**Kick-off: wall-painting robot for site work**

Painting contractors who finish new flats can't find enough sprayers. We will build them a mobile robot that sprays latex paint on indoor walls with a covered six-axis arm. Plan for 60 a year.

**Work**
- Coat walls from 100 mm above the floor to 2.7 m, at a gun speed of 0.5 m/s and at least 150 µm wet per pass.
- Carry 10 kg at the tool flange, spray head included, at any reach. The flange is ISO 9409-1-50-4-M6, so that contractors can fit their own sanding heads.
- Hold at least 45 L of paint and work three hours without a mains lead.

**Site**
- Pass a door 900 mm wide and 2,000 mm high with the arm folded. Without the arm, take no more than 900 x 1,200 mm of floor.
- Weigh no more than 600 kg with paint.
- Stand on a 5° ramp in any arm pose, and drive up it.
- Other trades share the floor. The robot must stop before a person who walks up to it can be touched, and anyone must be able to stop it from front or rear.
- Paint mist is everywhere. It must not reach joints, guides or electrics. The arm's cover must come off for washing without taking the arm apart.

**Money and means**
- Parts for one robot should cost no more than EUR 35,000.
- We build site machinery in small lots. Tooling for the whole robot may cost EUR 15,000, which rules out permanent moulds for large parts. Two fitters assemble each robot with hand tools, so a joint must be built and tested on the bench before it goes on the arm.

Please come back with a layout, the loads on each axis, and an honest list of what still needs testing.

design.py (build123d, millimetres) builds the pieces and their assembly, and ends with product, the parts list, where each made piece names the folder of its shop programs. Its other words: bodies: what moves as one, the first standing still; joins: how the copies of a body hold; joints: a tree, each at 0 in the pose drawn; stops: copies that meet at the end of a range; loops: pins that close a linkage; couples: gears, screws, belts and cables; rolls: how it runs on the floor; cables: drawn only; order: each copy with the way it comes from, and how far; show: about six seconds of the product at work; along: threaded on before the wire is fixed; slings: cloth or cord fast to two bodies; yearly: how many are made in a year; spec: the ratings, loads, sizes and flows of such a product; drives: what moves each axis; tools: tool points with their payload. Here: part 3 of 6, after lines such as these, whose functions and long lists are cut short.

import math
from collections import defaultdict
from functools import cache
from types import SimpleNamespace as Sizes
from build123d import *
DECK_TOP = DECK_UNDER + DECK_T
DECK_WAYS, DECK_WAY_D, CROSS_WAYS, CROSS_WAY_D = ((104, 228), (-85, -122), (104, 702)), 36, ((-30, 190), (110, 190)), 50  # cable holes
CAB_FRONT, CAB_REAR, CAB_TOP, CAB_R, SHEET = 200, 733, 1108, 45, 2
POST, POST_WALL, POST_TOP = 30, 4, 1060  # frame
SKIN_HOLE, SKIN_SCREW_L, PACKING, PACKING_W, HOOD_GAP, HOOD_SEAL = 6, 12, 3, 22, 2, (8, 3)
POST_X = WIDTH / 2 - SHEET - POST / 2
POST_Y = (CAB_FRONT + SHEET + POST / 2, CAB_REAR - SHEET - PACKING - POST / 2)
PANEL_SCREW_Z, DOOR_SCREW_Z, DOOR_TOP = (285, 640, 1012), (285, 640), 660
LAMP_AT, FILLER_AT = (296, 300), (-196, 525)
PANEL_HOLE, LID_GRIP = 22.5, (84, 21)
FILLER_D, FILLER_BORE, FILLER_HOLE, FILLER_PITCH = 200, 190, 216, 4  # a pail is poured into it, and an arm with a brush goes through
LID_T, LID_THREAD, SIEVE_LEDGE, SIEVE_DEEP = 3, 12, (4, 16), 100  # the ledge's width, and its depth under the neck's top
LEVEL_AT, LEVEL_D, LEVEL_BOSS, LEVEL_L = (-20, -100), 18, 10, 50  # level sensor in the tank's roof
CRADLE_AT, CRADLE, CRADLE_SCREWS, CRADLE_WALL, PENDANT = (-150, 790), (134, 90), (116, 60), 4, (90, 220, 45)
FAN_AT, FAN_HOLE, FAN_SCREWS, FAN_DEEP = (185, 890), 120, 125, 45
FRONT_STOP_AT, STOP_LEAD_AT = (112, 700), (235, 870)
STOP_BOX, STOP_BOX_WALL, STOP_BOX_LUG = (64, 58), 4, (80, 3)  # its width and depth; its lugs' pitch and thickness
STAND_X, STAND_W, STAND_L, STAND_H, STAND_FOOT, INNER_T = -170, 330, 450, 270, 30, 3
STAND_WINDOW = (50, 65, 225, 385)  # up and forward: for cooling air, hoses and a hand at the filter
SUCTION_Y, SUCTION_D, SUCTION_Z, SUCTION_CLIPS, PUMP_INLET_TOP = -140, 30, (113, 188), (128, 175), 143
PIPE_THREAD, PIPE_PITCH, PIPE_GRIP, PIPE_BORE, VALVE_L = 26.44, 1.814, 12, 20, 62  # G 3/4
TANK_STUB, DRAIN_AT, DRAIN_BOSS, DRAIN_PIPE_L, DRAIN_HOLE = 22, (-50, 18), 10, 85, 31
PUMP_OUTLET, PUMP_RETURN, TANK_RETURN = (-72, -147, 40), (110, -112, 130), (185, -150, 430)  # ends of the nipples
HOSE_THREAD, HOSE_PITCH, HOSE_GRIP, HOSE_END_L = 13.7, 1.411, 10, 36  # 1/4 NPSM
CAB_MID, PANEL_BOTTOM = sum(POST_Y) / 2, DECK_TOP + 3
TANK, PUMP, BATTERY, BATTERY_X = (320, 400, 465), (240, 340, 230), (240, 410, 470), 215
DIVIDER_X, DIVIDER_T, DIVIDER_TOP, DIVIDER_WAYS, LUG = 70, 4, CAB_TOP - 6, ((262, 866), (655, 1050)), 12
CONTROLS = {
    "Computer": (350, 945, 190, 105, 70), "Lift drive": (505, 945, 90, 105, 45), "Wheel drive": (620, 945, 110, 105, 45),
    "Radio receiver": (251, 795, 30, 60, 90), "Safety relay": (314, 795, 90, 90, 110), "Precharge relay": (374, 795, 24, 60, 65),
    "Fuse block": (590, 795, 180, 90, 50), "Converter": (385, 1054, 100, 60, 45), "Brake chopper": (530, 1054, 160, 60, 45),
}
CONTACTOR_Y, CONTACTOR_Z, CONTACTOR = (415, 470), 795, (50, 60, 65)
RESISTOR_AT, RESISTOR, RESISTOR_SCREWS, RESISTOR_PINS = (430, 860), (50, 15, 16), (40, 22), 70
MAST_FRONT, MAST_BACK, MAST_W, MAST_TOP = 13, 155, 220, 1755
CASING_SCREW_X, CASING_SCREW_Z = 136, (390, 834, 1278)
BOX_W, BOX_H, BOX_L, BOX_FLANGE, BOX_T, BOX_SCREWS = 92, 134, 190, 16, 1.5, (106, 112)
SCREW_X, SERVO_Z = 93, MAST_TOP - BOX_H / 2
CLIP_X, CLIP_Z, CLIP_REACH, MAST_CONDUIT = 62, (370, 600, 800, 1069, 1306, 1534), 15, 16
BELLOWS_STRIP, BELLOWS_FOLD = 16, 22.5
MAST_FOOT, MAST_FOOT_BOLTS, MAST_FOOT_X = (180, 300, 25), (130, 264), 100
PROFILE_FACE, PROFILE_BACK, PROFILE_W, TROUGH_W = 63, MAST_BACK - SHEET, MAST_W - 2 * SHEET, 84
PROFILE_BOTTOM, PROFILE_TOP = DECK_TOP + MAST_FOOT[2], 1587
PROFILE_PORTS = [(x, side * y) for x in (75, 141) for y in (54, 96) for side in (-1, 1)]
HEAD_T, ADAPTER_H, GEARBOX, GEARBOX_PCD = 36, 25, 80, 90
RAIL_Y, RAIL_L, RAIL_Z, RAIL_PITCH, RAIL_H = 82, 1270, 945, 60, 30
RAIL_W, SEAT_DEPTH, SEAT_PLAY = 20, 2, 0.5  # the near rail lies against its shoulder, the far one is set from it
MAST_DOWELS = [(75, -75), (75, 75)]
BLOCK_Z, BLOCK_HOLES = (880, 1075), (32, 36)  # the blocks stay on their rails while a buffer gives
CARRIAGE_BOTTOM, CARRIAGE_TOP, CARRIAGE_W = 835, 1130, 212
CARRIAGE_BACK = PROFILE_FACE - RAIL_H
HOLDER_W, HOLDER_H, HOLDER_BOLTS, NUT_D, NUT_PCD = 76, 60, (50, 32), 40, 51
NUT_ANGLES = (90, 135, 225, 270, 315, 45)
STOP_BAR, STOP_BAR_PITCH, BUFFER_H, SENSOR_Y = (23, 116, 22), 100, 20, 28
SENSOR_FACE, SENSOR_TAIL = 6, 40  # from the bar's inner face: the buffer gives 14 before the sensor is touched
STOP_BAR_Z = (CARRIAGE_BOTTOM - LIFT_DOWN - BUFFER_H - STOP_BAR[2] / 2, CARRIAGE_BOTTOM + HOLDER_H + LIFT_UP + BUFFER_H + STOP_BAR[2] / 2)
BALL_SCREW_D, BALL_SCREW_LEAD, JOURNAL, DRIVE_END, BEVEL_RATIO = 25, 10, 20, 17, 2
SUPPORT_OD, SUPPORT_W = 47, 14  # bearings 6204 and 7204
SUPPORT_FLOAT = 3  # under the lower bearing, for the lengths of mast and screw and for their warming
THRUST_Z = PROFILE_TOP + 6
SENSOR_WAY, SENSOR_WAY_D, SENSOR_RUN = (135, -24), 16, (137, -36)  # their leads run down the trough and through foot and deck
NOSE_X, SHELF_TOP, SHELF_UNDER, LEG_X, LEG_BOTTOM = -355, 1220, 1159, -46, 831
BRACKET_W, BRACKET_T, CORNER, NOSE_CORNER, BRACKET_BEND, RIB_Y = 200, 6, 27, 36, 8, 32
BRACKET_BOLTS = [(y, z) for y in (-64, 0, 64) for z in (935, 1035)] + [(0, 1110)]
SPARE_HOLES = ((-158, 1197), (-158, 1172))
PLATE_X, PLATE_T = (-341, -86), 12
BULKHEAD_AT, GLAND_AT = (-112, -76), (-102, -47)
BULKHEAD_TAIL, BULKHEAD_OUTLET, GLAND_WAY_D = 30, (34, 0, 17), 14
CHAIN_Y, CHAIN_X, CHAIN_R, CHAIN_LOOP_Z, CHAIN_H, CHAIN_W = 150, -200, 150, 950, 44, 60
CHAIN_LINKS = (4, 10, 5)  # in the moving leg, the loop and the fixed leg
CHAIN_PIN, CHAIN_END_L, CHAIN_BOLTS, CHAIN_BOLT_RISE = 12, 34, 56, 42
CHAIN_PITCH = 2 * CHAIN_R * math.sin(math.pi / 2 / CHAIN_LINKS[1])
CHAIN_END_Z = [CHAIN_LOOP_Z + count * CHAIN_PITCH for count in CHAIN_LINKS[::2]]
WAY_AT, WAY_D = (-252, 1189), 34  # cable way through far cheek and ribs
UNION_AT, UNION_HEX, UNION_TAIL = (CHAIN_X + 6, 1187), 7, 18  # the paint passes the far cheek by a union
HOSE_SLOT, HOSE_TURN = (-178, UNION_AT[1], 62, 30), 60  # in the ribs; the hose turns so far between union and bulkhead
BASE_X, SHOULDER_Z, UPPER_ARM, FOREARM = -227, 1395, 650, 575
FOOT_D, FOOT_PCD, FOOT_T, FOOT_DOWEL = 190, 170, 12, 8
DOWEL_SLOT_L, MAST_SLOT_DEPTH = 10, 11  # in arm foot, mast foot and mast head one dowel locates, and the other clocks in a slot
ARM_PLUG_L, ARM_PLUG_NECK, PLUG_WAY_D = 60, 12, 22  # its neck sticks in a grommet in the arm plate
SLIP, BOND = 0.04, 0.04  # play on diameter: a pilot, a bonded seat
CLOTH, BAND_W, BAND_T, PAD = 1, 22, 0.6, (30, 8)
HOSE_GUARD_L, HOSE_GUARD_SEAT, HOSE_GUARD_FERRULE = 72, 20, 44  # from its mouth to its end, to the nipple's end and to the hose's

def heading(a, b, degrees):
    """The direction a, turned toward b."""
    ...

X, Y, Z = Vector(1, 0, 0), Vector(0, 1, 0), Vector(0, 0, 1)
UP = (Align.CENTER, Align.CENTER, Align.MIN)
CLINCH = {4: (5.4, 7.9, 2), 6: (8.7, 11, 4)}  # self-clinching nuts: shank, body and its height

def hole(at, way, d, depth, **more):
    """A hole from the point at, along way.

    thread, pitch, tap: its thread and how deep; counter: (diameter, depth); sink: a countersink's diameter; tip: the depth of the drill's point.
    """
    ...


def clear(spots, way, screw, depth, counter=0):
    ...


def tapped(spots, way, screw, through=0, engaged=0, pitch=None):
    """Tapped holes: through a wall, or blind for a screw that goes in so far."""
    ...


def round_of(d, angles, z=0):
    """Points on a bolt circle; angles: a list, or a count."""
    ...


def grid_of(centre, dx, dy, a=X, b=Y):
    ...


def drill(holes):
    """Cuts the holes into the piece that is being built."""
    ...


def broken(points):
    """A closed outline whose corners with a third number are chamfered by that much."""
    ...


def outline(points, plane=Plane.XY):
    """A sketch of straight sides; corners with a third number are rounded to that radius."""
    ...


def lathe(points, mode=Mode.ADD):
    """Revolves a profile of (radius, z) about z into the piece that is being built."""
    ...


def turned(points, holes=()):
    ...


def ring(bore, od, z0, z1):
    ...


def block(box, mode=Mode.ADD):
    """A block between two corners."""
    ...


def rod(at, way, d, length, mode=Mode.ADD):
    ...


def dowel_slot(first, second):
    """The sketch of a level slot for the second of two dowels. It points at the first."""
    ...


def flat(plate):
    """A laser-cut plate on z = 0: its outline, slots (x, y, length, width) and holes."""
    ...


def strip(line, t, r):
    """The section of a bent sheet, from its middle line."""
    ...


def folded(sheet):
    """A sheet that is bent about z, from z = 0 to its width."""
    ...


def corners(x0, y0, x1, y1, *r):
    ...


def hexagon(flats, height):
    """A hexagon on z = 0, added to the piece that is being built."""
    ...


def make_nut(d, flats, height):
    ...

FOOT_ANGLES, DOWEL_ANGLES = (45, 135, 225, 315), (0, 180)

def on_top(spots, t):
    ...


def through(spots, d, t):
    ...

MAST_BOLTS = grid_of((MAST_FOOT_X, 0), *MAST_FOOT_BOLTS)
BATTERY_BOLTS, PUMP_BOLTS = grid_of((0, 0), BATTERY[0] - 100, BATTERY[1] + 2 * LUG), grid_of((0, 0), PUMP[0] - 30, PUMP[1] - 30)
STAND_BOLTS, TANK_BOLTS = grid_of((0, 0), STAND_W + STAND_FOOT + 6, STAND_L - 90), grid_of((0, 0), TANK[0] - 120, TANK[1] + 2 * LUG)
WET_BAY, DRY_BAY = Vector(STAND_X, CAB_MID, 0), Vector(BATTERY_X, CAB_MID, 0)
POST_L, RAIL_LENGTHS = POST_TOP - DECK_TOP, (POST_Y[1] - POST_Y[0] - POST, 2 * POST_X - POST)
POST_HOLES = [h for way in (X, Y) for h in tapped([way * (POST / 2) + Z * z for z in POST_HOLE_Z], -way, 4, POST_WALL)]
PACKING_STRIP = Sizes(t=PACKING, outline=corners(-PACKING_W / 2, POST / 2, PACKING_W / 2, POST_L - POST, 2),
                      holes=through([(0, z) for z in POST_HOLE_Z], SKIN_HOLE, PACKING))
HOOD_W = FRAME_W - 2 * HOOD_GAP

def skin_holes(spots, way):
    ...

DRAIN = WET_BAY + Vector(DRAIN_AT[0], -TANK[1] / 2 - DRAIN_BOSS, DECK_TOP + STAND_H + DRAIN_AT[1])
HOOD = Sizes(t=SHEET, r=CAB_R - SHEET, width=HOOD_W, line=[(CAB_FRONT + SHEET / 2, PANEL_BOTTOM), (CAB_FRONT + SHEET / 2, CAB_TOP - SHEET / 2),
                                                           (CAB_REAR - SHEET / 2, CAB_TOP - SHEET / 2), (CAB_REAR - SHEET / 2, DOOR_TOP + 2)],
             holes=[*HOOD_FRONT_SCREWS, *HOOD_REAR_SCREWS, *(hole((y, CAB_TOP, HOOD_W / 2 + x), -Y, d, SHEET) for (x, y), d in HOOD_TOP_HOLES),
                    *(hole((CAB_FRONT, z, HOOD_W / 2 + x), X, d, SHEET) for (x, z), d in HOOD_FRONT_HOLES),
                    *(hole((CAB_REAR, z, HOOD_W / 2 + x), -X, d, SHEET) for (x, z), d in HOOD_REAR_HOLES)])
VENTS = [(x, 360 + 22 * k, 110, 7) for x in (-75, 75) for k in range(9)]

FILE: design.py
SIDE_PANEL = Sizes(t=SHEET, slots=VENTS, outline=[(CAB_FRONT - CAB_MID, PANEL_BOTTOM), (CAB_REAR - CAB_MID, PANEL_BOTTOM),
                                                  (CAB_REAR - CAB_MID, CAB_TOP, CAB_R), (CAB_FRONT - CAB_MID, CAB_TOP, CAB_R)],
                   holes=skin_holes(on_top([(y - CAB_MID, z) for y in POST_Y for z in PANEL_SCREW_Z], SHEET), -Z))
DOOR_SCREW_HOLES = skin_holes(on_top([(x, z) for x in (-POST_X, POST_X) for z in DOOR_SCREW_Z], SHEET), -Z)
DOOR = Sizes(t=SHEET, outline=corners(-HOOD_W / 2, PANEL_BOTTOM, HOOD_W / 2, DOOR_TOP, 2), slots=[(x - BATTERY_X + 20, *rest) for x, *rest in VENTS],
             holes=DOOR_SCREW_HOLES)
UNIT_SPOTS = [(y, z, h) for y, z, _, h, _ in CONTROLS.values()] + [(y, CONTACTOR_Z, CONTACTOR[1]) for y in CONTACTOR_Y]
RESISTOR_HOLES = clear(grid_of(Z * 2, *RESISTOR_SCREWS)[::3], -Z, 3, 2)
# It shuts the wet bay off from the dry one, up to the hood; the cross rails lie in its notches
DIVIDER_EDGE = [(POST / 2 - 1, DECK_TOP), (POST / 2 - 1, POST_TOP - POST), (-POST / 2, POST_TOP - POST), (-POST / 2, DIVIDER_TOP)]
DIVIDER = Sizes(t=DIVIDER_T, outline=[(y + side * out, z) for y, side in zip(POST_Y[::-1], (1, -1)) for out, z in DIVIDER_EDGE[::side]],
                holes=[*tapped([p for y, z, h in UNIT_SPOTS for p in grid_of((y, z, DIVIDER_T), h + LUG, 0, Y)], -Z, 4, DIVIDER_T),
                       *tapped(on_top([Vector(RESISTOR_AT) + h.at for h in RESISTOR_HOLES], DIVIDER_T), -Z, 3, DIVIDER_T),
                       *through(DIVIDER_WAYS, DECK_WAY_D, DIVIDER_T)])
# The stand's x is the robot's, its y is up, and its z runs forward from its rear edge.
STAND_FOOT_HOLES = clear([(p.X, INNER_T, STAND_L / 2 + p.Y) for p in STAND_BOLTS], -Y, 6, INNER_T)
STAND = Sizes(t=INNER_T, r=INNER_T, width=STAND_L,
              line=[(side * x, y) for side in (-1, 1) for x, y in [(STAND_W / 2 + STAND_FOOT, INNER_T / 2), ((STAND_W - INNER_T) / 2, INNER_T / 2),
                        ((STAND_W - INNER_T) / 2, STAND_H - INNER_T / 2)][::-side]],
              holes=[*STAND_FOOT_HOLES, *(hole((p.X, STAND_H, STAND_L / 2 + p.Y), -Y, CLINCH[6][0], INNER_T) for p in TANK_BOLTS),
                     hole((0, STAND_H, STAND_L / 2 - SUCTION_Y), -Y, 44, INNER_T)])
STAND_WINDOW_R = 20


def box_tube(length, holes=()):
    with BuildPart() as tube:
        with BuildSketch():
            RectangleRounded(POST, POST, POST_WALL)
            Rectangle(POST - 2 * POST_WALL, POST - 2 * POST_WALL, mode=Mode.SUBTRACT)
        extrude(amount=length)
        if holes:
            drill(holes)
    return tube.part


def make_post():
    return box_tube(POST_L, POST_HOLES)


def make_side_rail():
    return box_tube(RAIL_LENGTHS[0])


def make_cross_rail():
    return box_tube(RAIL_LENGTHS[1])


def make_hood():
    return folded(HOOD)


def make_packing_strip():
    return flat(PACKING_STRIP)


def make_hood_seal():
    """Sticks on a side panel above the posts; the hood's edge presses it in by a third."""
    width, t = HOOD_SEAL
    front, rear, top = CAB_FRONT - CAB_MID + width / 2, CAB_REAR - CAB_MID - width / 2, CAB_TOP - width / 2
    with BuildPart() as seal:
        extrude(strip([(front, POST_TOP + 1), (front, top), (rear, top), (rear, POST_TOP + 1)], width, CAB_R - width), t, dir=Z)
    return seal.part


def make_side_panel():
    return flat(SIDE_PANEL)


def make_door():
    return flat(DOOR)


def make_divider():
    return flat(DIVIDER)


def make_tank_stand():
    with BuildPart() as piece:
        add(folded(STAND))
        extrude(outline(corners(*STAND_WINDOW, STAND_WINDOW_R), Plane.YZ), STAND_W, both=True, mode=Mode.SUBTRACT)
    return piece.part


# Bought units in the cabinet
def unit_holes(h):
    return clear(grid_of((0, 0, 3), h + LUG, 0, Y), -Z, 4, 3)


def make_control(w, h, depth):
    """A cased unit with two lugs and a row of terminals."""
    with BuildPart() as unit:
        with BuildSketch():
            RectangleRounded(w, h, 3)
        extrude(amount=depth - 10)
        block(((-10, -h / 2 - LUG, 0), (10, h / 2 + LUG, 3)))
        block(((6 - w / 2, 4 - h / 2, 0), (w / 2 - 6, 18 - h / 2, depth)))
        with Locations((0, 10, depth - 10)), GridLocations(8, 1, int(w // 8) - 1, 1):
            Box(2, h - 36, 6, align=UP)
        drill(unit_holes(h))
    return unit.part


def make_precharge_resistor():
    length, width, height = RESISTOR
    with BuildPart() as resistor:
        Box(length, width, height, align=UP)
        with Locations(*((h.at.X, h.at.Y) for h in RESISTOR_HOLES)):
            Box(10, 8, 2, align=UP)
        rod((-RESISTOR_PINS / 2, 0, height / 2), X, 3, RESISTOR_PINS)
        drill(RESISTOR_HOLES)
    return resistor.part


BATTERY_HOLES, PUMP_HOLES, TANK_HOLES = clear(on_top(BATTERY_BOLTS, 6), -Z, 8, 6), clear(on_top(PUMP_BOLTS, 6), -Z, 8,
    6), clear(on_top(TANK_BOLTS, 8), -Z, 6, 8)
TANK_Z = DECK_TOP + STAND_H
NECK_AT, NECK_BOTTOM, NECK_TOP = Vector(*FILLER_AT) - WET_BAY, TANK[2] - 16, CAB_TOP + 3 - TANK_Z
LEVEL_SEAT = Vector(*LEVEL_AT, TANK[2] + LEVEL_BOSS)


PLUS_POLE, MINUS_POLE = (Vector(x, BATTERY[1] / 2 - 40, BATTERY[2]) for x in (90, 30))
POLE_THREAD, MAIN_FUSE_H = [hole(PLUS_POLE, -Z, 8, 12)], 30


def make_battery():
    with BuildPart() as battery:
        with BuildSketch():
            RectangleRounded(*BATTERY[:2], 8)
        extrude(amount=BATTERY[2] - 15)
        with GridLocations(BATTERY[0] - 100, 1, 2, 1):
            Box(30, BATTERY[1] + 4 * LUG, 6, align=UP)
        for at in (PLUS_POLE, MINUS_POLE):
            rod(at, -Z, 24, 15)
        drill(BATTERY_HOLES + POLE_THREAD)
    return battery.part


def make_main_fuse():
    """Its stud screws into the plus pole, and its cap covers both."""
    return turned([(0, -10), (4, -10, 0.6), (4, 0), (12.5, 0), (12.5, -12), (15, -12), (15, MAIN_FUSE_H, 3), (0, MAIN_FUSE_H)])


def make_pump():
    """Motor, crank case, piston section with its inlet, filter with its outlet, and prime valve with its return."""
    with BuildPart() as pump:
        Box(*PUMP[:2], 6, align=UP)
        block(((-75, -90, 6), (75, 10, 215)))
        rod((0, 10, 125), Y, 150, 140)
        block(((-50, 60, 6), (50, 120, 70)))
        rod((0, -118, 6), Z, 64, 100)
        rod((0, SUCTION_Y, PUMP_INLET_TOP), -Z, SUCTION_D, 70)
        rod((PUMP_OUTLET[0], -112, 6), Z, 48, 150)
        rod(PUMP_OUTLET, Y, HOSE_THREAD, 30)
        rod((72, PUMP_RETURN[1], 6), Z, 36, 150)
        rod(PUMP_RETURN, -X, 9, 30)
        drill(PUMP_HOLES)
    return pump.part


DRAIN_MOUTH = DRAIN - WET_BAY - Z * TANK_Z


def make_tank():
    with BuildPart() as tank:
        Box(*TANK, align=UP)
        fillet(tank.edges().filter_by(Axis.Z) + tank.edges().group_by(Axis.Z)[-1], 25)
        with GridLocations(TANK[0] - 120, 1, 2, 1):
            Box(40, TANK[1] + 4 * LUG, 8, align=UP)
        rod((0, SUCTION_Y, 0), -Z, PIPE_THREAD, TANK_STUB)
        rod(DRAIN_MOUTH, Y, 35, DRAIN_BOSS + 2)
        rod(TANK_RETURN, -X, 9, 28)
        rod(LEVEL_SEAT, -Z, 2 * LEVEL_D, LEVEL_BOSS)
        with BuildPart(mode=Mode.SUBTRACT) as room:
            with Locations((0, 0, 5)):
                Box(TANK[0] - 10, TANK[1] - 10, TANK[2] - 10, align=UP)
            fillet(room.edges().filter_by(Axis.Z) + room.edges().group_by(Axis.Z)[-1], 20)
        rod(NECK_AT + Z * NECK_BOTTOM, Z, FILLER_D + 12, TANK[2] - NECK_BOTTOM)
        rod(NECK_AT + Z * NECK_BOTTOM, Z, FILLER_D, 20, Mode.SUBTRACT)
        rod((0, SUCTION_Y, 10), -Z, PIPE_BORE, TANK_STUB + 10, Mode.SUBTRACT)
        rod(DRAIN_MOUTH, Y, PIPE_THREAD, PIPE_GRIP + 1, Mode.SUBTRACT)
        rod(DRAIN_MOUTH, Y, PIPE_BORE, DRAIN_BOSS + 6, Mode.SUBTRACT)
        rod(TANK_RETURN, -X, 6, 35, Mode.SUBTRACT)
        rod(LEVEL_SEAT, -Z, LEVEL_D, LEVEL_BOSS + 6, Mode.SUBTRACT)
        drill(TANK_HOLES)
    return tank.part


def make_level_sensor():
    """Its hexagon stands on the tank's boss, and its face lies flush with the roof's inside."""
    r, face = LEVEL_D / 2, -LEVEL_BOSS - 5
    with BuildPart() as sensor:
        lathe([(0, face), (r, face, 0.5), (r, LEVEL_L - 12), (6, LEVEL_L - 12), (6, LEVEL_L), (0, LEVEL_L)])
        hexagon(24, 4)
    return sensor.part


def make_filler_neck():
    """The tank is washed through it. It screws out through the hood, so that the tank can also come out at the side."""
    r, (width, deep) = FILLER_BORE / 2, SIEVE_LEDGE
    ledge = NECK_TOP - deep
    return turned([(r - width, NECK_BOTTOM), (FILLER_D / 2, NECK_BOTTOM), (FILLER_D / 2, NECK_TOP), (r, NECK_TOP), (r, ledge), (r - width, ledge)])


def make_filler_sieve():
    """A basket that hangs on the neck's ledge, and lifts out for washing. Its mesh and its bail aren't drawn"""
    r, rim = FILLER_BORE / 2 - SIEVE_LEDGE[0] - 1, FILLER_BORE / 2 - 0.5
    return turned([(0, -SIEVE_DEEP), (r - 12, -SIEVE_DEEP), (r, 0), (rim, 0), (rim, SIEVE_LEDGE[1] - LID_THREAD), (r - 1, SIEVE_LEDGE[1] - LID_THREAD),
                   (r - 1, 0), (r - 13, 1 - SIEVE_DEEP), (0, 1 - SIEVE_DEEP)])


def make_ball_valve():
    """The pipe runs along z, and the spindle stands toward x. The ball isn't drawn"""
    with BuildPart() as valve:
        hexagon(32, VALVE_L)
        rod((0, 0, 15), Z, 38, VALVE_L - 30)
        rod((0, 0, VALVE_L / 2), X, 16, 28)
        rod((0, 0, 0), Z, PIPE_BORE, VALVE_L, Mode.SUBTRACT)
        for z, way in ((0, Z), (VALVE_L, -Z)):
            rod((0, 0, z), way, PIPE_THREAD, PIPE_GRIP + 2, Mode.SUBTRACT)
    return valve.part


def make_valve_handle():
    """A butterfly on z = 0, with its wings along x."""
    with BuildPart() as handle:
        rod((0, 0, 0), Z, 16, 12)
        with BuildSketch(Plane.XY.offset(4)):
            SlotOverall(52, 7)
        extrude(amount=12)
    return handle.part


def make_drain_pipe():
    return turned(ring(PIPE_BORE, PIPE_THREAD, 0, DRAIN_PIPE_L))


def make_hose_tail():
    """Its thread points to -z."""
    with BuildPart() as tail:
        lathe([(0, -PIPE_GRIP), (PIPE_THREAD / 2, -PIPE_GRIP), (PIPE_THREAD / 2, 4), (SUCTION_D / 2, 4), (SUCTION_D / 2, 38, 1), (0, 38)])
        hexagon(32, 8)
        rod((0, 0, -PIPE_GRIP), Z, PIPE_BORE, PIPE_GRIP + 38, Mode.SUBTRACT)
    return tail.part


def make_suction_hose():
    return turned(ring(SUCTION_D - 0.6, SUCTION_D + 8, *SUCTION_Z))  # its bore as bought, before it is pushed on


def make_hose_clip():
    r = SUCTION_D / 2 + 4
    with BuildPart() as clip:
        block(((-r - 9, -8, -6), (0, 8, 6)))  # worm housing
        rod((-r - 5, -14, 0), Y, 8, 28)
        Cylinder(r + BAND_T, 12)
        Cylinder(r - 0.4, 12, mode=Mode.SUBTRACT)  # drawn into the hose
    return clip.part


def make_hose_end():
    """Swivel nut and swaged ferrule; the nut's mouth is on z = 0."""
    with BuildPart() as end:
        hexagon(17, 14)
        rod((0, 0, 14), Z, 16, HOSE_END_L - 14)
        rod((0, 0, 0), Z, HOSE_THREAD, HOSE_GRIP, Mode.SUBTRACT)
        rod((0, 0, 0), Z, 4.5, HOSE_END_L, Mode.SUBTRACT)
    return end.part


HOSE_ELBOW_END = Vector(38, 0, 25)


def make_hose_elbow():
    corner = Z * HOSE_ELBOW_END.Z
    with BuildPart() as end:
        hexagon(17, 14)
        rod((0, 0, 14), Z, 13, HOSE_ELBOW_END.Z - 7)
        rod(corner, X, 10, 16)
        rod(HOSE_ELBOW_END, -X, 16, 22)
        rod((0, 0, 0), Z, HOSE_THREAD, HOSE_GRIP, Mode.SUBTRACT)
        rod((0, 0, 0), Z, 5, HOSE_ELBOW_END.Z + 3, Mode.SUBTRACT)
        rod(corner, X, 4.5, HOSE_ELBOW_END.X, Mode.SUBTRACT)
    return end.part


FAN_HOLES = clear(grid_of((0, 0, 3), FAN_SCREWS, FAN_SCREWS), -Z, 4, 3)


def make_filter_fan():
    """Louvres and filter mat stand on the hood, the fan behind it."""
    with BuildPart() as fan:
        with BuildSketch():
            RectangleRounded(150, 150, 6)
        extrude(amount=14)
        rod((0, 0, 0), -Z, FAN_HOLE - 2, FAN_DEEP)
        with Locations((0, 0, 14)), GridLocations(1, 12, 1, 9):
            Box(104, 7, 12, mode=Mode.SUBTRACT)
        for h in FAN_HOLES:
            rod(h.at, Z, 10, 11, Mode.SUBTRACT)
        drill(FAN_HOLES)
    return fan.part

def make_filler_cap():
    """A flat lid that screws into the neck and holds the sieve down; its grip is hollow."""
    r, (grip, height) = FILLER_BORE / 2, LID_GRIP
    with BuildPart() as lid:
        lathe([(0, height), (grip / 2 - 6, height), (grip / 2 - 6, 0), (r - 10, 0), (r - 10, -LID_THREAD), (r, -LID_THREAD, 1), (r, 0),
               (FILLER_HOLE / 2, 0), (FILLER_HOLE / 2, LID_T, 1), (grip / 2, LID_T), (grip / 2, LID_T + height, 4), (0, LID_T + height)])
        with Locations(Z * LID_T), PolarLocations(grip / 2 + 7, 8):  # flutes for the fingers
            Cylinder(10, height, align=UP, mode=Mode.SUBTRACT)
    return lid.part


def panel_device(head):
    """The front of a device for a 22 mm hole: its head stands on z = 0."""
    with BuildPart() as device:
        revolve(outline([(0, -16), (11, -16), (11, 0), *head], Plane.XZ), Axis.Z)
    return device.part


def make_lamp():
    """A dome on a collar."""
    return panel_device([(25, 0), (25, 17), (27, 17), (27, 46, 26.5), (0, 46)])


def make_stop_button():
    """Head and collar in one: its 5 of travel isn't drawn"""
    return panel_device([(14.75, 0), (14.75, 11, 1.2), (9, 11), (9, 20), (20, 20, 1.5), (20, 39, 9.5), (0, 39)])


def make_push_button():
    """Bezel and button in one"""
    return panel_device([(14.75, 0), (14.75, 11, 1.2), (11.5, 11), (11.5, 10), (0, 10)])


def make_stop_contacts():
    with BuildPart() as contacts:
        block(((-14.75, -14.75, -22), (14.75, 14.75, -16)))
        block(((-10, -19, -47), (10, 19, -22)))
    return contacts.part


ISOLATOR_STUDS, ISOLATOR_DEEP = 24, 50


def make_isolator():
    """Its body lies behind the sheet, and its neck takes the nut in front."""
    with BuildPart() as isolator:
        lathe([(0, -37), (25, -37, 2), (25, -SHEET), (11, -SHEET), (11, 14, 0.8), (5, 14), (5, 0), (0, 0)])
        for at in grid_of((0, 0, -37), ISOLATOR_STUDS, 0):
            rod(at, -Z, 8, ISOLATOR_DEEP - 37)
    return isolator.part


def make_isolator_key():
    with BuildPart() as key:
        rod((0, 0, 0), Z, 9.9, 22)
        block(((-4, -22, 18), (4, 22, 38)))
    return key.part


def make_charge_socket():
    return panel_device([(20, 0), (20, 4), (15, 4), (15, 18, 2), (0, 18)])


def make_aerial():
    return panel_device([(23, 0), (23, 16, 8), (0, 16)])


CRADLE_HOLES, CRADLE_FLOOR = clear(grid_of(Z * CRADLE_WALL, *CRADLE_SCREWS), -Z, 4, CRADLE_WALL), CRADLE_WALL - CRADLE[1] / 2


def make_pendant_cradle():
    """A pocket on a plate, open toward y."""
    half, deep, top = PENDANT[0] / 2 + 0.5, CRADLE_WALL + PENDANT[2] + 1, CRADLE[1] / 2
    with BuildPart() as cradle:
        with BuildSketch():
            RectangleRounded(*CRADLE, 6)
        extrude(amount=CRADLE_WALL)
        block(((-half - CRADLE_WALL, -top, 0), (half + CRADLE_WALL, top, deep + CRADLE_WALL)))
        block(((-half, CRADLE_FLOOR, CRADLE_WALL), (half, top, deep)), Mode.SUBTRACT)
        drill(CRADLE_HOLES)
    return cradle.part


def make_pendant():
    """Stands on y = 0, with its face toward z. The travel of its buttons isn't drawn"""
    width, height, deep = PENDANT
    with BuildPart() as pendant:
        block(((-width / 2, 0, 0), (width / 2, height, deep)))
        fillet(pendant.edges(), 6)
        block(((-35, height - 70, deep - 1), (35, height - 15, deep)), Mode.SUBTRACT)  # screen
        with Locations((0, height - 95, deep)), GridLocations(27, 1, 3, 1):  # mode key, reset and start
            Cylinder(9, 5, align=UP)
        with Locations((0, 58, deep)), GridLocations(24, 20, 3, 4):  # jog keys
            Box(18, 14, 1, mode=Mode.SUBTRACT)
        block(((-width / 2 - 5, height - 115, 12), (0, height - 60, deep - 12)))  # enabling switch
        rod((0, height, deep / 2), Y, 18, 12)  # stop button
        rod((0, height + 12, deep / 2), Y, 32, 12)
    return pendant.part


def make_panel_nut():
    return make_nut(22, 28, 6)


def make_outlet_gland(d, bore):
    """Its thread points down through the hood."""
    with BuildPart() as gland:
        lathe([(0, -8), (d / 2, -8), (d / 2, 5.5), (d / 2 + 2.6, 5.5), (d / 2 + 2.6, 19), (d / 2 - 0.4, 25), (0, 25)])
        hexagon(d + 3, 3.5)
        rod((0, 0, -8), Z, bore, 33, Mode.SUBTRACT)
    return gland.part


# ================================================================ mast but for its casing
PROFILE_L = PROFILE_TOP - PROFILE_BOTTOM
PROFILE_FRONT = PROFILE_FACE - SEAT_DEPTH  # as extruded
PROFILE_OUTLINE = [(PROFILE_FRONT, -PROFILE_W / 2, 1), (PROFILE_BACK, -PROFILE_W / 2, 3), (PROFILE_BACK, PROFILE_W / 2, 3),
                   (PROFILE_FRONT, PROFILE_W / 2, 1),
                   (PROFILE_FRONT, TROUGH_W / 2, 1), (PROFILE_BACK - 10, TROUGH_W / 2, 4), (PROFILE_BACK - 10, -TROUGH_W / 2, 4),
                   (PROFILE_FRONT, -TROUGH_W / 2, 1)]
RAIL_SEATS = [(RAIL_W / 2 - RAIL_Y, -PROFILE_W / 2), (RAIL_Y - RAIL_W / 2 - SEAT_PLAY, PROFILE_W / 2)]  # from the shoulder to the side
PROFILE_VOIDS = [[(x, side * y, 3) for x, y in ((84, 50), (124, 50), (124, 66), (143, 66), (143, 84), (124, 84), (124, 100), (84, 100))]
                 for side in (-1, 1)]
RAIL_HOLES = clear([((k - 10) * RAIL_PITCH, 0, 17.5) for k in range(21)], -Z, 5, 17.5, counter=8.5)
CHAIN_SPOTS = lambda y: grid_of((CHAIN_X + 2 * CHAIN_R, y, CHAIN_END_Z[1] + CHAIN_BOLT_RISE - PROFILE_BOTTOM), CHAIN_BOLTS, 0)
CLIP_SPOTS = lambda y: [(CLIP_X + CLIP_REACH, y, z - PROFILE_BOTTOM) for z in CLIP_Z]
STOP_SPOTS = lambda y: [(FRONT_STOP_AT[0], y, FRONT_STOP_AT[1] + side * STOP_BOX_LUG[0] / 2 - PROFILE_BOTTOM) for side in (-1, 1)]
PROFILE_HOLES = [
    *tapped(CLIP_SPOTS(-PROFILE_W / 2), Y, 4, engaged=7),
    *tapped(STOP_SPOTS(-PROFILE_W / 2), Y, 4, through=8),
    *tapped(CHAIN_SPOTS(PROFILE_W / 2), -Y, 4, engaged=6),
    *tapped([(PROFILE_FACE, side * RAIL_Y, RAIL_Z + h.at.X - PROFILE_BOTTOM) for side in (-1, 1) for h in RAIL_HOLES], X, 5, engaged=11),
    *tapped([p for z in STOP_BAR_Z for p in grid_of((PROFILE_FRONT, 0, z - PROFILE_BOTTOM), STOP_BAR_PITCH, 0, Y)], X, 6, engaged=13),
    *(h for side in (-1, 1) for h in tapped([(CASING_SCREW_X, side * PROFILE_W / 2, z - PROFILE_BOTTOM) for z in CASING_SCREW_Z],
                                            Y * -side, 6, engaged=10)),
    *tapped(on_top(PROFILE_PORTS, 0), Z, 10, engaged=16), *tapped(on_top(PROFILE_PORTS, PROFILE_L), -Z, 10, engaged=16),
    *(hole(at, way, FOOT_DOWEL - 0.01, 11, blind=True, ream=True) for z, way in ((0, Z), (PROFILE_L, -Z)) for at in on_top(MAST_DOWELS, z))]
MAST_DOWEL_HOLE = lambda t: hole((*MAST_DOWELS[0], t), -Z, FOOT_DOWEL + 0.02, t, ream=True)
MAST_FOOT_BOX = ((MAST_FOOT_X - MAST_FOOT[0] / 2, -MAST_FOOT[1] / 2, 0), (MAST_FOOT_X + MAST_FOOT[0] / 2, MAST_FOOT[1] / 2, MAST_FOOT[2]))
MAST_FOOT_PORT_HOLES, MAST_FOOT_BOLT_HOLES = clear(on_top(PROFILE_PORTS, 0), Z, 10, MAST_FOOT[2], counter=11), clear(on_top(MAST_BOLTS, MAST_FOOT[2]),
    -Z, 10, MAST_FOOT[2])
MAST_FOOT_HOLES = [*MAST_FOOT_PORT_HOLES, *MAST_FOOT_BOLT_HOLES, hole((SCREW_X, 0, MAST_FOOT[2]), -Z, SUPPORT_OD - 6, MAST_FOOT[2]),
                   hole((SCREW_X, 0, MAST_FOOT[2]), -Z, SUPPORT_OD + 0.02, SUPPORT_W + SUPPORT_FLOAT, blind=True, ream=True),
                   MAST_DOWEL_HOLE(MAST_FOOT[2]), hole((*SENSOR_WAY, MAST_FOOT[2]), -Z, SENSOR_WAY_D + 9, MAST_FOOT[2])]
GEARBOX_ANGLES = (45, 135, 225, 315)
MAST_HEAD_BOX = ((45, -PROFILE_W / 2 + 1, 0), (PROFILE_BACK - 1, PROFILE_W / 2 - 1, HEAD_T))
MAST_HEAD_PORT_HOLES = clear(on_top(PROFILE_PORTS, HEAD_T), -Z, 10, HEAD_T, counter=HEAD_T - 14)
MAST_HEAD_HOLES = [*(Sizes(**{**vars(h), "counter": (17, h.counter[1])}) for h in MAST_HEAD_PORT_HOLES),
                   *tapped([p + X * SCREW_X for p in round_of(GEARBOX_PCD, GEARBOX_ANGLES, HEAD_T)], -Z, 6, engaged=12),
                   MAST_DOWEL_HOLE(HEAD_T), hole((SCREW_X, 0, HEAD_T), -Z, SUPPORT_OD - 6, HEAD_T),
                   hole((SCREW_X, 0, HEAD_T), -Z, SUPPORT_OD + 0.02, 2 * SUPPORT_W + 2, blind=True, ream=True)]
GEARBOX_RING_PROFILE = [(SUPPORT_OD / 2 - 3, -2), (SUPPORT_OD / 2 - 0.02, -2, 0.5), (SUPPORT_OD / 2 - 0.02, 0), (53, 0, 0.5), (53, ADAPTER_H, 0.5),
                        (25 + SLIP / 2, ADAPTER_H, 0.5), (25 + SLIP / 2, ADAPTER_H - 4), (SUPPORT_OD / 2 - 3, ADAPTER_H - 4)]
GEARBOX_RING_HOLES = clear(round_of(GEARBOX_PCD, GEARBOX_ANGLES, ADAPTER_H), -Z, 6, ADAPTER_H)
STOP_BAR_BOX = ((PROFILE_FRONT - STOP_BAR[0], -STOP_BAR[1] / 2, -STOP_BAR[2] / 2), (PROFILE_FRONT, STOP_BAR[1] / 2, STOP_BAR[2] / 2))
BUFFER_X = PROFILE_FRONT - STOP_BAR[0] / 2 + 1
STOP_BAR_BOLT_HOLES = clear(grid_of((STOP_BAR_BOX[0][0], 0, 0), STOP_BAR_PITCH, 0, Y), X, 6, STOP_BAR[0], counter=6)
STOP_BAR_HOLES = [*STOP_BAR_BOLT_HOLES, *tapped([(BUFFER_X, 0, STOP_BAR[2] / 2)], -Z, 6, STOP_BAR[2]),
                  *tapped([(BUFFER_X, SENSOR_Y, STOP_BAR[2] / 2)], -Z, 12, STOP_BAR[2], pitch=1)]
CARRIAGE_BOX = ((MAST_FRONT, -CARRIAGE_W / 2, CARRIAGE_BOTTOM), (CARRIAGE_BACK, CARRIAGE_W / 2, CARRIAGE_TOP))
CARRIAGE_T, HOLDER_MID = CARRIAGE_BACK - MAST_FRONT, CARRIAGE_BOTTOM + HOLDER_H / 2
CARRIAGE_BLOCK_HOLES = clear([p for side in (-1, 1) for z in BLOCK_Z for p in grid_of((MAST_FRONT, side * RAIL_Y, z), *BLOCK_HOLES, Y, Z)], X, 5,
                             CARRIAGE_T, counter=9)
CARRIAGE_HOLDER_HOLES = clear(grid_of((MAST_FRONT, 0, HOLDER_MID), *HOLDER_BOLTS, Y, Z), X, 8, CARRIAGE_T, counter=9)
HOLDER_DOWELS = grid_of((CARRIAGE_BACK, 0, HOLDER_MID), HOLDER_BOLTS[0], 0, Y)
CARRIAGE_HOLES = [*CARRIAGE_BLOCK_HOLES, *CARRIAGE_HOLDER_HOLES, *tapped([(MAST_FRONT, y, z) for y, z in BRACKET_BOLTS], X, 10, CARRIAGE_T),
                  *(hole(at - X * CARRIAGE_T, X, FOOT_DOWEL + 0.02, CARRIAGE_T, ream=True) for at in HOLDER_DOWELS)]
NUT_HOLDER_BOX = ((CARRIAGE_BACK, -HOLDER_W / 2, CARRIAGE_BOTTOM), (SCREW_X + 34, HOLDER_W / 2, CARRIAGE_BOTTOM + HOLDER_H))
MAGNET_POCKETS = [hole((BUFFER_X, SENSOR_Y * way.Z, z), way, 4, 5, blind=True, counter=(10.1, 3.2))
                  for z, way in ((CARRIAGE_BOTTOM, Z), (CARRIAGE_BOTTOM + HOLDER_H, -Z))]
NUT_HOLDER_HOLES = [*MAGNET_POCKETS, *tapped(grid_of((CARRIAGE_BACK, 0, HOLDER_MID), *HOLDER_BOLTS, Y, Z), X, 8, engaged=14),
                    *tapped([p + X * SCREW_X for p in round_of(NUT_PCD, NUT_ANGLES, CARRIAGE_BOTTOM)], Z, 6, engaged=13),
                    *(hole(at, X, FOOT_DOWEL - 0.01, 11, blind=True, ream=True) for at in HOLDER_DOWELS),
                    hole((SCREW_X, 0, CARRIAGE_BOTTOM), Z, NUT_D + 0.5, HOLDER_H)]  # the nut finds its place on the screw before it is tightened


def milled(box, holes):
    with BuildPart() as piece:
        block(box)
        drill(holes)
    return piece.part


def make_mast_profile():
    with BuildPart() as piece:
        extrude(outline(PROFILE_OUTLINE), PROFILE_L, dir=Z)
        for void in PROFILE_VOIDS:
            extrude(outline(void), PROFILE_L, dir=Z, mode=Mode.SUBTRACT)
        for ys in RAIL_SEATS:
            block(((PROFILE_FRONT, min(ys), 0), (PROFILE_FACE, max(ys), PROFILE_L)), Mode.SUBTRACT)
        drill(PROFILE_HOLES)
    return piece.part


def make_mast_foot():
    with BuildPart() as foot:
        block(MAST_FOOT_BOX)
        drill(MAST_FOOT_HOLES)
        extrude(dowel_slot(*on_top(MAST_DOWELS, MAST_FOOT[2])), -MAST_SLOT_DEPTH, mode=Mode.SUBTRACT)
    return foot.part


def make_mast_head():
    with BuildPart() as head:
        block(MAST_HEAD_BOX)
        drill(MAST_HEAD_HOLES)
        extrude(dowel_slot(*on_top(MAST_DOWELS, 0)), MAST_SLOT_DEPTH, mode=Mode.SUBTRACT)
    return head.part


def make_gearbox_ring():
    return turned(GEARBOX_RING_PROFILE, GEARBOX_RING_HOLES)


def make_stop_bar():
    return milled(STOP_BAR_BOX, STOP_BAR_HOLES)


def make_carriage():
    return milled(CARRIAGE_BOX, CARRIAGE_HOLES)


def make_nut_holder():
    return milled(NUT_HOLDER_BOX, NUT_HOLDER_HOLES)


def rail_section(play):
    side = [(10 + play, -play), (10 + play, 7.9), (7.3 + play, 10.2), (7.3 + play, 11.9), (10 + play, 14), (10 + play, 16.6 + play),
            (9.1 + play, 17.5 + play)]
    return outline([*side, *((-y, z) for y, z in side[::-1])], Plane.YZ)


def make_rail():
    with BuildPart() as rail:
        extrude(rail_section(0), RAIL_L / 2, both=True)
        drill(RAIL_HOLES)
    return rail.part


BLOCK_THREADS = [hole(at, -Z, 5, 6) for at in grid_of((0, 0, RAIL_H), *BLOCK_HOLES, Y, X)]


def make_rail_block():
    with BuildPart() as piece:
        block(((-25.25, -22, 4.6), (25.25, 22, RAIL_H)))
        block(((-38.75, -21.3, 4.6), (38.75, 21.3, RAIL_H - 1.3)))  # end caps with wipers
        extrude(rail_section(0.15), 40, both=True, mode=Mode.SUBTRACT)
        drill(BLOCK_THREADS)
    return piece.part


LOCK_NUT_Z, JOURNAL_END, SCREW_END = THRUST_Z + 39, THRUST_Z + 53, THRUST_Z + 83
CIRCLIP_Z = PROFILE_BOTTOM - SUPPORT_W - 1.3
NUT_HOLES = clear(round_of(NUT_PCD, NUT_ANGLES, -12), Z, 6, 12)


def make_ball_screw():
    r, j, low = BALL_SCREW_D / 2, JOURNAL / 2, PROFILE_BOTTOM
    with BuildPart() as screw:
        lathe([(0, low - 19), (j, low - 19, 0.5), (j, CIRCLIP_Z), (j - 0.5, CIRCLIP_Z), (j - 0.5, CIRCLIP_Z + 1.3), (j, CIRCLIP_Z + 1.3), (j, low),
               (r, low, 0.5), (r, THRUST_Z, 0.5), (j, THRUST_Z),
               (j, JOURNAL_END), (DRIVE_END / 2 - 0.01, JOURNAL_END), (DRIVE_END / 2 - 0.01, SCREW_END, 0.5), (0, SCREW_END)])
        block(((5.5, -2.5, JOURNAL_END + 5), (DRIVE_END / 2, 2.5, JOURNAL_END + 25)), Mode.SUBTRACT)
    return screw.part


def make_screw_key():
    with BuildPart() as key:
        block(((5.5, -2.5, JOURNAL_END + 5), (10.5, 2.5, JOURNAL_END + 25)))
    return key.part


def make_ball_nut():
    with BuildPart() as nut:
        lathe([(BALL_SCREW_D / 2 + 0.2, -12), (31, -12), (31, 0), (NUT_D / 2, 0), (NUT_D / 2, 73, 0.8), (BALL_SCREW_D / 2 + 0.2, 73)])
        Box(48, 70, 200, mode=Mode.INTERSECT)
        drill(NUT_HOLES)
    return nut.part


def make_circlip():
    with BuildPart() as clip:
        lathe(ring(JOURNAL - 1, JOURNAL + 5, 0, 1.2))
        block(((0, -1.5, 0), (JOURNAL, 1.5, 1.2)), Mode.SUBTRACT)
    return clip.part


SPACER_PROFILE = [(JOURNAL / 2 + 0.1, 0, 0.3), (14, 0, 0.3), (14, LOCK_NUT_Z - THRUST_Z - 2 * SUPPORT_W, 0.3),
                  (JOURNAL / 2 + 0.1, LOCK_NUT_Z - THRUST_Z - 2 * SUPPORT_W, 0.3)]


def make_bearing_spacer():
    return turned(SPACER_PROFILE)


def make_lock_nut():
    with BuildPart() as nut:
        lathe([(JOURNAL / 2, 0), (16, 0, 1), (16, 11, 1), (JOURNAL / 2, 11)])
        with PolarLocations(16, 4):
            Box(4, 4, 11, align=UP, mode=Mode.SUBTRACT)
    return nut.part


# Bevel gearbox and servo: the origin is where their axes meet; the servo lies along -y
GEARBOX_DROP, SERVO_FACE = SERVO_Z - PROFILE_TOP - HEAD_T - ADAPTER_H, 106
GEARBOX_HOLES = clear(round_of(GEARBOX_PCD, GEARBOX_ANGLES, 8 - GEARBOX_DROP), -Z, 6, 8)
SERVO_SPOTS = lambda y: [Vector(p.X, y, p.Y) for p in round_of(90, GEARBOX_ANGLES)]
GEARBOX_THREADS, SERVO_HOLES = [hole(at, Y, 5, 10) for at in SERVO_SPOTS(-SERVO_FACE)], clear(SERVO_SPOTS(-SERVO_FACE - 8), Y, 5, 8)


def make_gearbox():
    with BuildPart() as case:
        block(((-GEARBOX / 2, -GEARBOX / 2, -GEARBOX_DROP), (GEARBOX / 2, GEARBOX / 2, 8 - GEARBOX_DROP)))
        lathe([(0, -GEARBOX_DROP - 3), (25, -GEARBOX_DROP - 3, 0.5), (25, -GEARBOX_DROP), (35, -GEARBOX_DROP), (35, 38, 4), (0, 38)])
        rod((0, 0, 0), -Y, 50, SERVO_FACE - 10)
        block(((-GEARBOX / 2, -SERVO_FACE, -GEARBOX / 2), (GEARBOX / 2, 12 - SERVO_FACE, GEARBOX / 2)))
        rod((0, 0, -GEARBOX_DROP - 1), Z, 28.4, GEARBOX_DROP + 22, Mode.SUBTRACT)
        rod((0, 0, -GEARBOX_DROP - 3), Z, 24, 3, Mode.SUBTRACT)
        rod((0, 0, 15), Z, 58.4, 6, Mode.SUBTRACT)
        rod((0, 0, 0), -Y, 30.4, SERVO_FACE - 8, Mode.SUBTRACT)
        rod((0, 0, 0), -Y, 26, SERVO_FACE, Mode.SUBTRACT)
        rod((0, -44.8, 0), -Y, 38.4, 10.4, Mode.SUBTRACT)
        rod((0, -SERVO_FACE, 0), Y, 70 + SLIP, 3.5, Mode.SUBTRACT)
        drill(GEARBOX_HOLES + GEARBOX_THREADS)
    return case.part


def make_gearbox_output():
    with BuildPart() as shaft:
        lathe([(DRIVE_END / 2, -GEARBOX_DROP - 0.8), (14, -GEARBOX_DROP - 0.8), (14, 15.3), (29, 15.3), (29, 20.8), (0, 20.8), (0, -8),
               (DRIVE_END / 2, -8)])
        block(((0, -2.52, -GEARBOX_DROP - 1), (10.8, 2.52, -8)), Mode.SUBTRACT)
    return shaft.part


def make_gearbox_input():
    with BuildPart() as shaft:
        rod((0, -15, 0), -Y, 30, SERVO_FACE - 23.2)
        rod((0, -45, 0), -Y, 38, 10)
        rod((0, 38 - SERVO_FACE, 0), -Y, 19, 40, Mode.SUBTRACT)
        block(((0, -SERVO_FACE, -3.02), (12.3, 38 - SERVO_FACE, 3.02)), Mode.SUBTRACT)
    return shaft.part


def make_servo():
    """80 flange, 70 pilot and 19 shaft, as on all 750 W servos; brake and encoder at the rear."""
    face = Plane((0, -SERVO_FACE, 0), x_dir=X, z_dir=-Y)
    with BuildPart() as servo:
        with BuildSketch(face):
            RectangleRounded(GEARBOX, GEARBOX, 4)
        extrude(amount=8)
        extrude(outline(broken(corners(-GEARBOX / 2, -GEARBOX / 2, GEARBOX / 2, GEARBOX / 2, 24)), face.offset(8)), 140, dir=-Y)
        rod(face.origin, -Y, 64, 172)
        rod(face.origin, Y, 70, 3)
        block(((-12, -SERVO_FACE - 95, -52), (12, -SERVO_FACE - 60, -38)))  # plugs
        rod(face.origin + Y * 3, -Y, 19.4, 23, Mode.SUBTRACT)
        rod(face.origin - Y * 20, -Y, 40.4, 60, Mode.SUBTRACT)
        drill(SERVO_HOLES)
    return servo.part


def make_servo_shaft():
    with BuildPart() as shaft:
        rod((0, -SERVO_FACE - 20.2, 0), -Y, 40, 59.6)
        rod((0, -SERVO_FACE - 20.2, 0), Y, 18.98, 55.2)
        block(((6, 9 - SERVO_FACE, -3), (12, 33 - SERVO_FACE, 3)))  # key to DIN 6885
    return shaft.part


def make_buffer():
    return turned([(0, -18), (3, -18, 0.6), (3, 0), (12.5, 0), (12.5, BUFFER_H, 2), (0, BUFFER_H)])


def make_limit_sensor():
    return turned([(0, -SENSOR_TAIL), (4, -SENSOR_TAIL), (4, 6 - SENSOR_TAIL), (6, 6 - SENSOR_TAIL), (6, SENSOR_FACE, 0.5), (0, SENSOR_FACE)])


def make_sensor_nut():
    with BuildPart() as nut:
        hexagon(18, 6)
        lathe([(6, 0), (9, 0), (10.92, 1.11), (10.92, 4.89), (9, 6), (6, 6)], Mode.INTERSECT)
    return nut.part


def make_magnet():
    return turned([(0, 0), (5, 0, 0.15), (5, 3, 0.15), (0, 3)])


def bellows(z0, z1, stretch):
    """Pleated cloth between two end strips, across the mast's open face. It has folds enough to grow by stretch."""
    count, front = 2 * math.ceil((z1 - z0 + stretch) / (1.94 * BELLOWS_FOLD)), MAST_FRONT + 1
    step = (z1 - z0 - 4) / count
    pleats = [(front + math.sqrt(BELLOWS_FOLD ** 2 - step ** 2) * (k % 2), z0 + 2 + k * step) for k in range(count + 1)]
    with BuildPart() as piece:
        extrude(outline([*pleats, *((x + CLOTH, z) for x, z in pleats[::-1])], Plane.XZ), CARRIAGE_W / 2, both=True)
        for z in (z0, z1 - 2):
            block(((front, -CARRIAGE_W / 2, z), (front + BELLOWS_STRIP, CARRIAGE_W / 2, z + 2)))
    return piece.part


# Casing, lid and head box
CASING_L, SERVO_WAY = MAST_TOP - SHEET - PROFILE_BOTTOM, GEARBOX + 4
BOX_SCREW_SPOTS = grid_of((0, 0), *BOX_SCREWS)
CASING_SCREW_HOLES = [h for side in (-1, 1)
                      for h in clear([(CASING_SCREW_X, side * MAST_W / 2, z - PROFILE_BOTTOM) for z in CASING_SCREW_Z], Y * -side, 6, SHEET)]
CASING_WINDOW = ((SCREW_X - SERVO_WAY / 2, -MAST_W / 2, SERVO_Z - SERVO_WAY / 2 - PROFILE_BOTTOM),
                 (SCREW_X + SERVO_WAY / 2, 0, SERVO_Z + SERVO_WAY / 2 - PROFILE_BOTTOM))
CASING_NUT_HOLES = [hole((SCREW_X + p.X, -MAST_W / 2, SERVO_Z + p.Y - PROFILE_BOTTOM), Y, CLINCH[4][0], SHEET) for p in BOX_SCREW_SPOTS]
CASING = Sizes(t=SHEET, r=SHEET, width=CASING_L,
               line=[(x, side * (MAST_W - SHEET) / 2) for side in (-1, 1) for x in (MAST_FRONT, MAST_BACK - SHEET / 2)[::-side]],
               holes=[*CASING_SCREW_HOLES,
                      *clear(CHAIN_SPOTS(MAST_W / 2), -Y, 4, SHEET), *clear(CLIP_SPOTS(-MAST_W / 2), Y, 4, SHEET),
                      *clear(STOP_SPOTS(-MAST_W / 2), Y, 4, SHEET), *CASING_NUT_HOLES])
MAST_LID = Sizes(t=SHEET, outline=[(MAST_FRONT, -MAST_W / 2), (MAST_BACK, -MAST_W / 2, 2 * SHEET), (MAST_BACK, MAST_W / 2, 2 * SHEET),
                                   (MAST_FRONT, MAST_W / 2)], holes=[])
# The head box's x and y lie on the casing, its z stands out toward the viewer. Each half is a flange, a side and a roof.
BOX_HALF_HOLES = clear([(p.X, p.Y, BOX_T) for p in BOX_SCREW_SPOTS if p.X < 0], -Z, 4, BOX_T)
BOX_GLAND = hole((0, BOX_H / 2, 22), -Y, 24, BOX_T)
BOX_END = Sizes(t=BOX_T, outline=corners(-BOX_W / 2, -BOX_H / 2, BOX_W / 2, BOX_H / 2, 2 * BOX_T), holes=[])
BOX_RELIEF = 2 * BOX_T + 0.5


def make_mast_casing():
    with BuildPart() as piece:
        add(folded(CASING))
        block(CASING_WINDOW, Mode.SUBTRACT)
    return piece.part


def make_mast_lid():
    return flat(MAST_LID)


def box_half(holes):
    x, y, t = (BOX_W - BOX_T) / 2, (BOX_H - BOX_T) / 2, BOX_T
    with BuildPart() as piece:
        extrude(Plane.XY.offset(BOX_RELIEF) * strip([(-x, t - BOX_H / 2), (-x, y), (BOX_W / 2, y)], t, t), BOX_L - t - BOX_RELIEF, dir=Z)
        extrude(Plane.XZ.offset(BOX_H / 2 - t) * strip([(-BOX_W / 2 - BOX_FLANGE, t / 2), (-x, t / 2), (-x, BOX_RELIEF + 1)], t, t),
                BOX_H - t - BOX_RELIEF, dir=Y)
        drill(holes)
    return piece.part


def make_head_box_top():
    return box_half(BOX_HALF_HOLES)


def make_head_box_bottom():
    return box_half([*BOX_HALF_HOLES, BOX_GLAND])


def make_head_box_end():
    return flat(BOX_END)


STOP_BOX_LUG_HOLES = clear(grid_of(Z * STOP_BOX_LUG[1], STOP_BOX_LUG[0], 0, Y), -Z, 4, STOP_BOX_LUG[1])
STOP_BUSH = hole((STOP_BOX[0] / 2, 0, STOP_BOX[1] - 39), -X, 8, STOP_BOX_WALL)  # level with the contacts' terminals


def make_stop_box():
    """Open toward the mast, where sealant closes its rim."""
    half, deep, t = STOP_BOX[0] / 2, STOP_BOX[1], STOP_BOX_WALL
    pitch, thick = STOP_BOX_LUG
    with BuildPart() as box:
        block(((-half, -half, 0), (half, half, deep)))
        block(((-8, -pitch / 2 - 8, 0), (8, pitch / 2 + 8, thick)))
        block(((t - half, t - half, -1), (half - t, half - t, deep - t)), Mode.SUBTRACT)
        drill([*STOP_BOX_LUG_HOLES, STOP_BUSH, hole((0, 0, deep), -Z, PANEL_HOLE, t)])
    return box.part


CLIP_HOLES = clear([(CLIP_REACH, 0, 3)], -Z, 4, 3)


def make_conduit_clip():
    r = MAST_CONDUIT / 2
    with BuildPart() as clip:
        rod((0, -6, r + 2), Y, 2 * r + 4, 12)
        block(((0, -6, 0), (CLIP_REACH + 6, 6, 3)))
        rod((0, -6, r + 2), Y, 2 * r + 0.4, 12, Mode.SUBTRACT)
        drill(CLIP_HOLES)
    return clip.part


# ================================================================ bracket: cheeks and ribs lie in x and up, z runs toward the viewer
def bracket_outline(inset, r):
    """The L, with its top and back moved in by inset."""
    back, top, cut = MAST_FRONT - inset, SHELF_TOP - inset, CORNER - inset * (2 - math.sqrt(2))
    return [(NOSE_X, top), (NOSE_X, SHELF_UNDER + NOSE_CORNER), (NOSE_X + NOSE_CORNER, SHELF_UNDER), (LEG_X - CORNER, SHELF_UNDER),
            (LEG_X, SHELF_UNDER - CORNER), (LEG_X, LEG_BOTTOM + CORNER), (LEG_X + CORNER, LEG_BOTTOM),
            (back, LEG_BOTTOM), (back, top - cut, r), (back - cut, top, r)]


BRACKET_WAY = through([WAY_AT], WAY_D, BRACKET_T)
CHEEK_OUTLINE, BRACKET_INSIDE = bracket_outline(0, BRACKET_BEND + BRACKET_T), BRACKET_W - 2 * BRACKET_T
NEAR_CHEEK = Sizes(t=BRACKET_T, outline=CHEEK_OUTLINE, holes=tapped(on_top(SPARE_HOLES, BRACKET_T), -Z, 6, BRACKET_T))
FAR_CHEEK = Sizes(t=BRACKET_T, outline=CHEEK_OUTLINE,
                  holes=[*BRACKET_WAY, *tapped(on_top([UNION_AT], BRACKET_T), -Z, 16, BRACKET_T, pitch=1.5),
                         *tapped(grid_of((CHAIN_X, CHAIN_END_Z[0] + CHAIN_BOLT_RISE, BRACKET_T), CHAIN_BOLTS, 0), -Z, 4, BRACKET_T)])
RIB = Sizes(t=BRACKET_T, outline=bracket_outline(BRACKET_T, BRACKET_BEND), slots=[HOSE_SLOT], holes=BRACKET_WAY)
BRACKET_BOLT_HOLES = clear([(MAST_FRONT - BRACKET_T, z, BRACKET_INSIDE / 2 - y) for y, z in BRACKET_BOLTS], X, 10, BRACKET_T)
SPINE = Sizes(t=BRACKET_T, r=BRACKET_BEND, width=BRACKET_INSIDE,
              line=[p[:2] for p in (bracket_outline(BRACKET_T / 2, 0)[k] for k in (0, -1, -2, -3))],
              holes=[*BRACKET_BOLT_HOLES, hole((BASE_X, SHELF_TOP, BRACKET_INSIDE / 2), -Y, 50, BRACKET_T),
                     hole((BULKHEAD_AT[0], SHELF_TOP, BRACKET_INSIDE / 2 - BULKHEAD_AT[1]), -Y, 20, BRACKET_T),
                     hole((GLAND_AT[0], SHELF_TOP, BRACKET_INSIDE / 2 - GLAND_AT[1]), -Y, GLAND_WAY_D, BRACKET_T)])
ARM_PLATE = Sizes(t=PLATE_T, outline=corners(PLATE_X[0], -BRACKET_W / 2 + 2, PLATE_X[1], BRACKET_W / 2 - 2, 4), holes=[
    *through([(BASE_X, 0)], PLUG_WAY_D, PLATE_T), *tapped([p + X * BASE_X for p in round_of(FOOT_PCD, FOOT_ANGLES, PLATE_T)], -Z, 8, PLATE_T),
                      *tapped(on_top([BULKHEAD_AT], PLATE_T), -Z, 16, PLATE_T, pitch=1.5),
    *tapped(on_top([GLAND_AT], PLATE_T), -Z, 12, PLATE_T, pitch=1.5),
    *(hole(p + X * BASE_X, -Z, FOOT_DOWEL - 0.01, PLATE_T, ream=True) for p in round_of(FOOT_PCD, DOWEL_ANGLES, PLATE_T))])


def make_near_cheek():
    return flat(NEAR_CHEEK)


def make_far_cheek():
    return flat(FAR_CHEEK)


def make_bracket_rib():
    return flat(RIB)


def make_bracket_spine():
    return folded(SPINE)


def make_arm_plate():
    return flat(ARM_PLATE)


def make_bulkhead():
    """Swivel elbow with 1/4 NPSM ends; its outlet points along x."""
    with BuildPart() as elbow:
        lathe([(0, -BULKHEAD_TAIL), (HOSE_THREAD / 2, -BULKHEAD_TAIL), (HOSE_THREAD / 2, -PLATE_T), (8, -PLATE_T), (8, 0), (0, 0)])
        hexagon(22, 7)
        lathe([(0, 7), (10, 7), (10, 27, 3), (0, 27)])
        rod(BULKHEAD_OUTLET, -X, HOSE_THREAD, BULKHEAD_OUTLET[0])
        rod((0, 0, 20), -Z, 6, 20 + BULKHEAD_TAIL, Mode.SUBTRACT)
        rod(BULKHEAD_OUTLET, -X, 5, BULKHEAD_OUTLET[0], Mode.SUBTRACT)
    return elbow.part


def make_union():
    """A straight bulkhead union with 1/4 NPSM ends; its hexagon stands on z = 0."""
    top, bottom = UNION_HEX + UNION_TAIL, -BRACKET_T - UNION_TAIL
    with BuildPart() as union:
        lathe([(0, bottom), (HOSE_THREAD / 2, bottom), (HOSE_THREAD / 2, -BRACKET_T), (8, -BRACKET_T), (8, 0), (HOSE_THREAD / 2, 0),
               (HOSE_THREAD / 2, top), (0, top)])
        hexagon(19, UNION_HEX)
        rod((0, 0, bottom), Z, 5, top - bottom, Mode.SUBTRACT)
    return union.part


def make_gland():
    with BuildPart() as gland:
        lathe([(3, -8), (6, -8), (6, 5.5), (8.35, 5.5), (8.35, 16), (6, 22), (3, 22)])
        with BuildSketch():
            RegularPolygon(7.5, 6, major_radius=False)
            Circle(3, mode=Mode.SUBTRACT)
        extrude(amount=3.5)
    return gland.part


def make_hose_guard():
    """A hose end whose nut and ferrule lie inside its kink guard."""
    end, seat, ferrule = HOSE_GUARD_L, HOSE_GUARD_SEAT, HOSE_GUARD_FERRULE
    return turned([(HOSE_THREAD / 2, 0), (13, 0, 1), (15, seat), (13, end, 2), (6.6, end), (6.6, ferrule), (2.25, ferrule), (2.25, seat),
                   (HOSE_THREAD / 2, seat)])


CHAIN_PINS = [*(Vector(CHAIN_X, CHAIN_END_Z[0] - k * CHAIN_PITCH) for k in range(CHAIN_LINKS[0])),
              *(Vector(CHAIN_X + CHAIN_R, CHAIN_LOOP_Z) + heading(-X, -Y, 180 * k / CHAIN_LINKS[1]) * CHAIN_R for k in range(CHAIN_LINKS[1])),
              *(Vector(CHAIN_X + 2 * CHAIN_R, CHAIN_LOOP_Z + k * CHAIN_PITCH) for k in range(CHAIN_LINKS[2] + 1))]
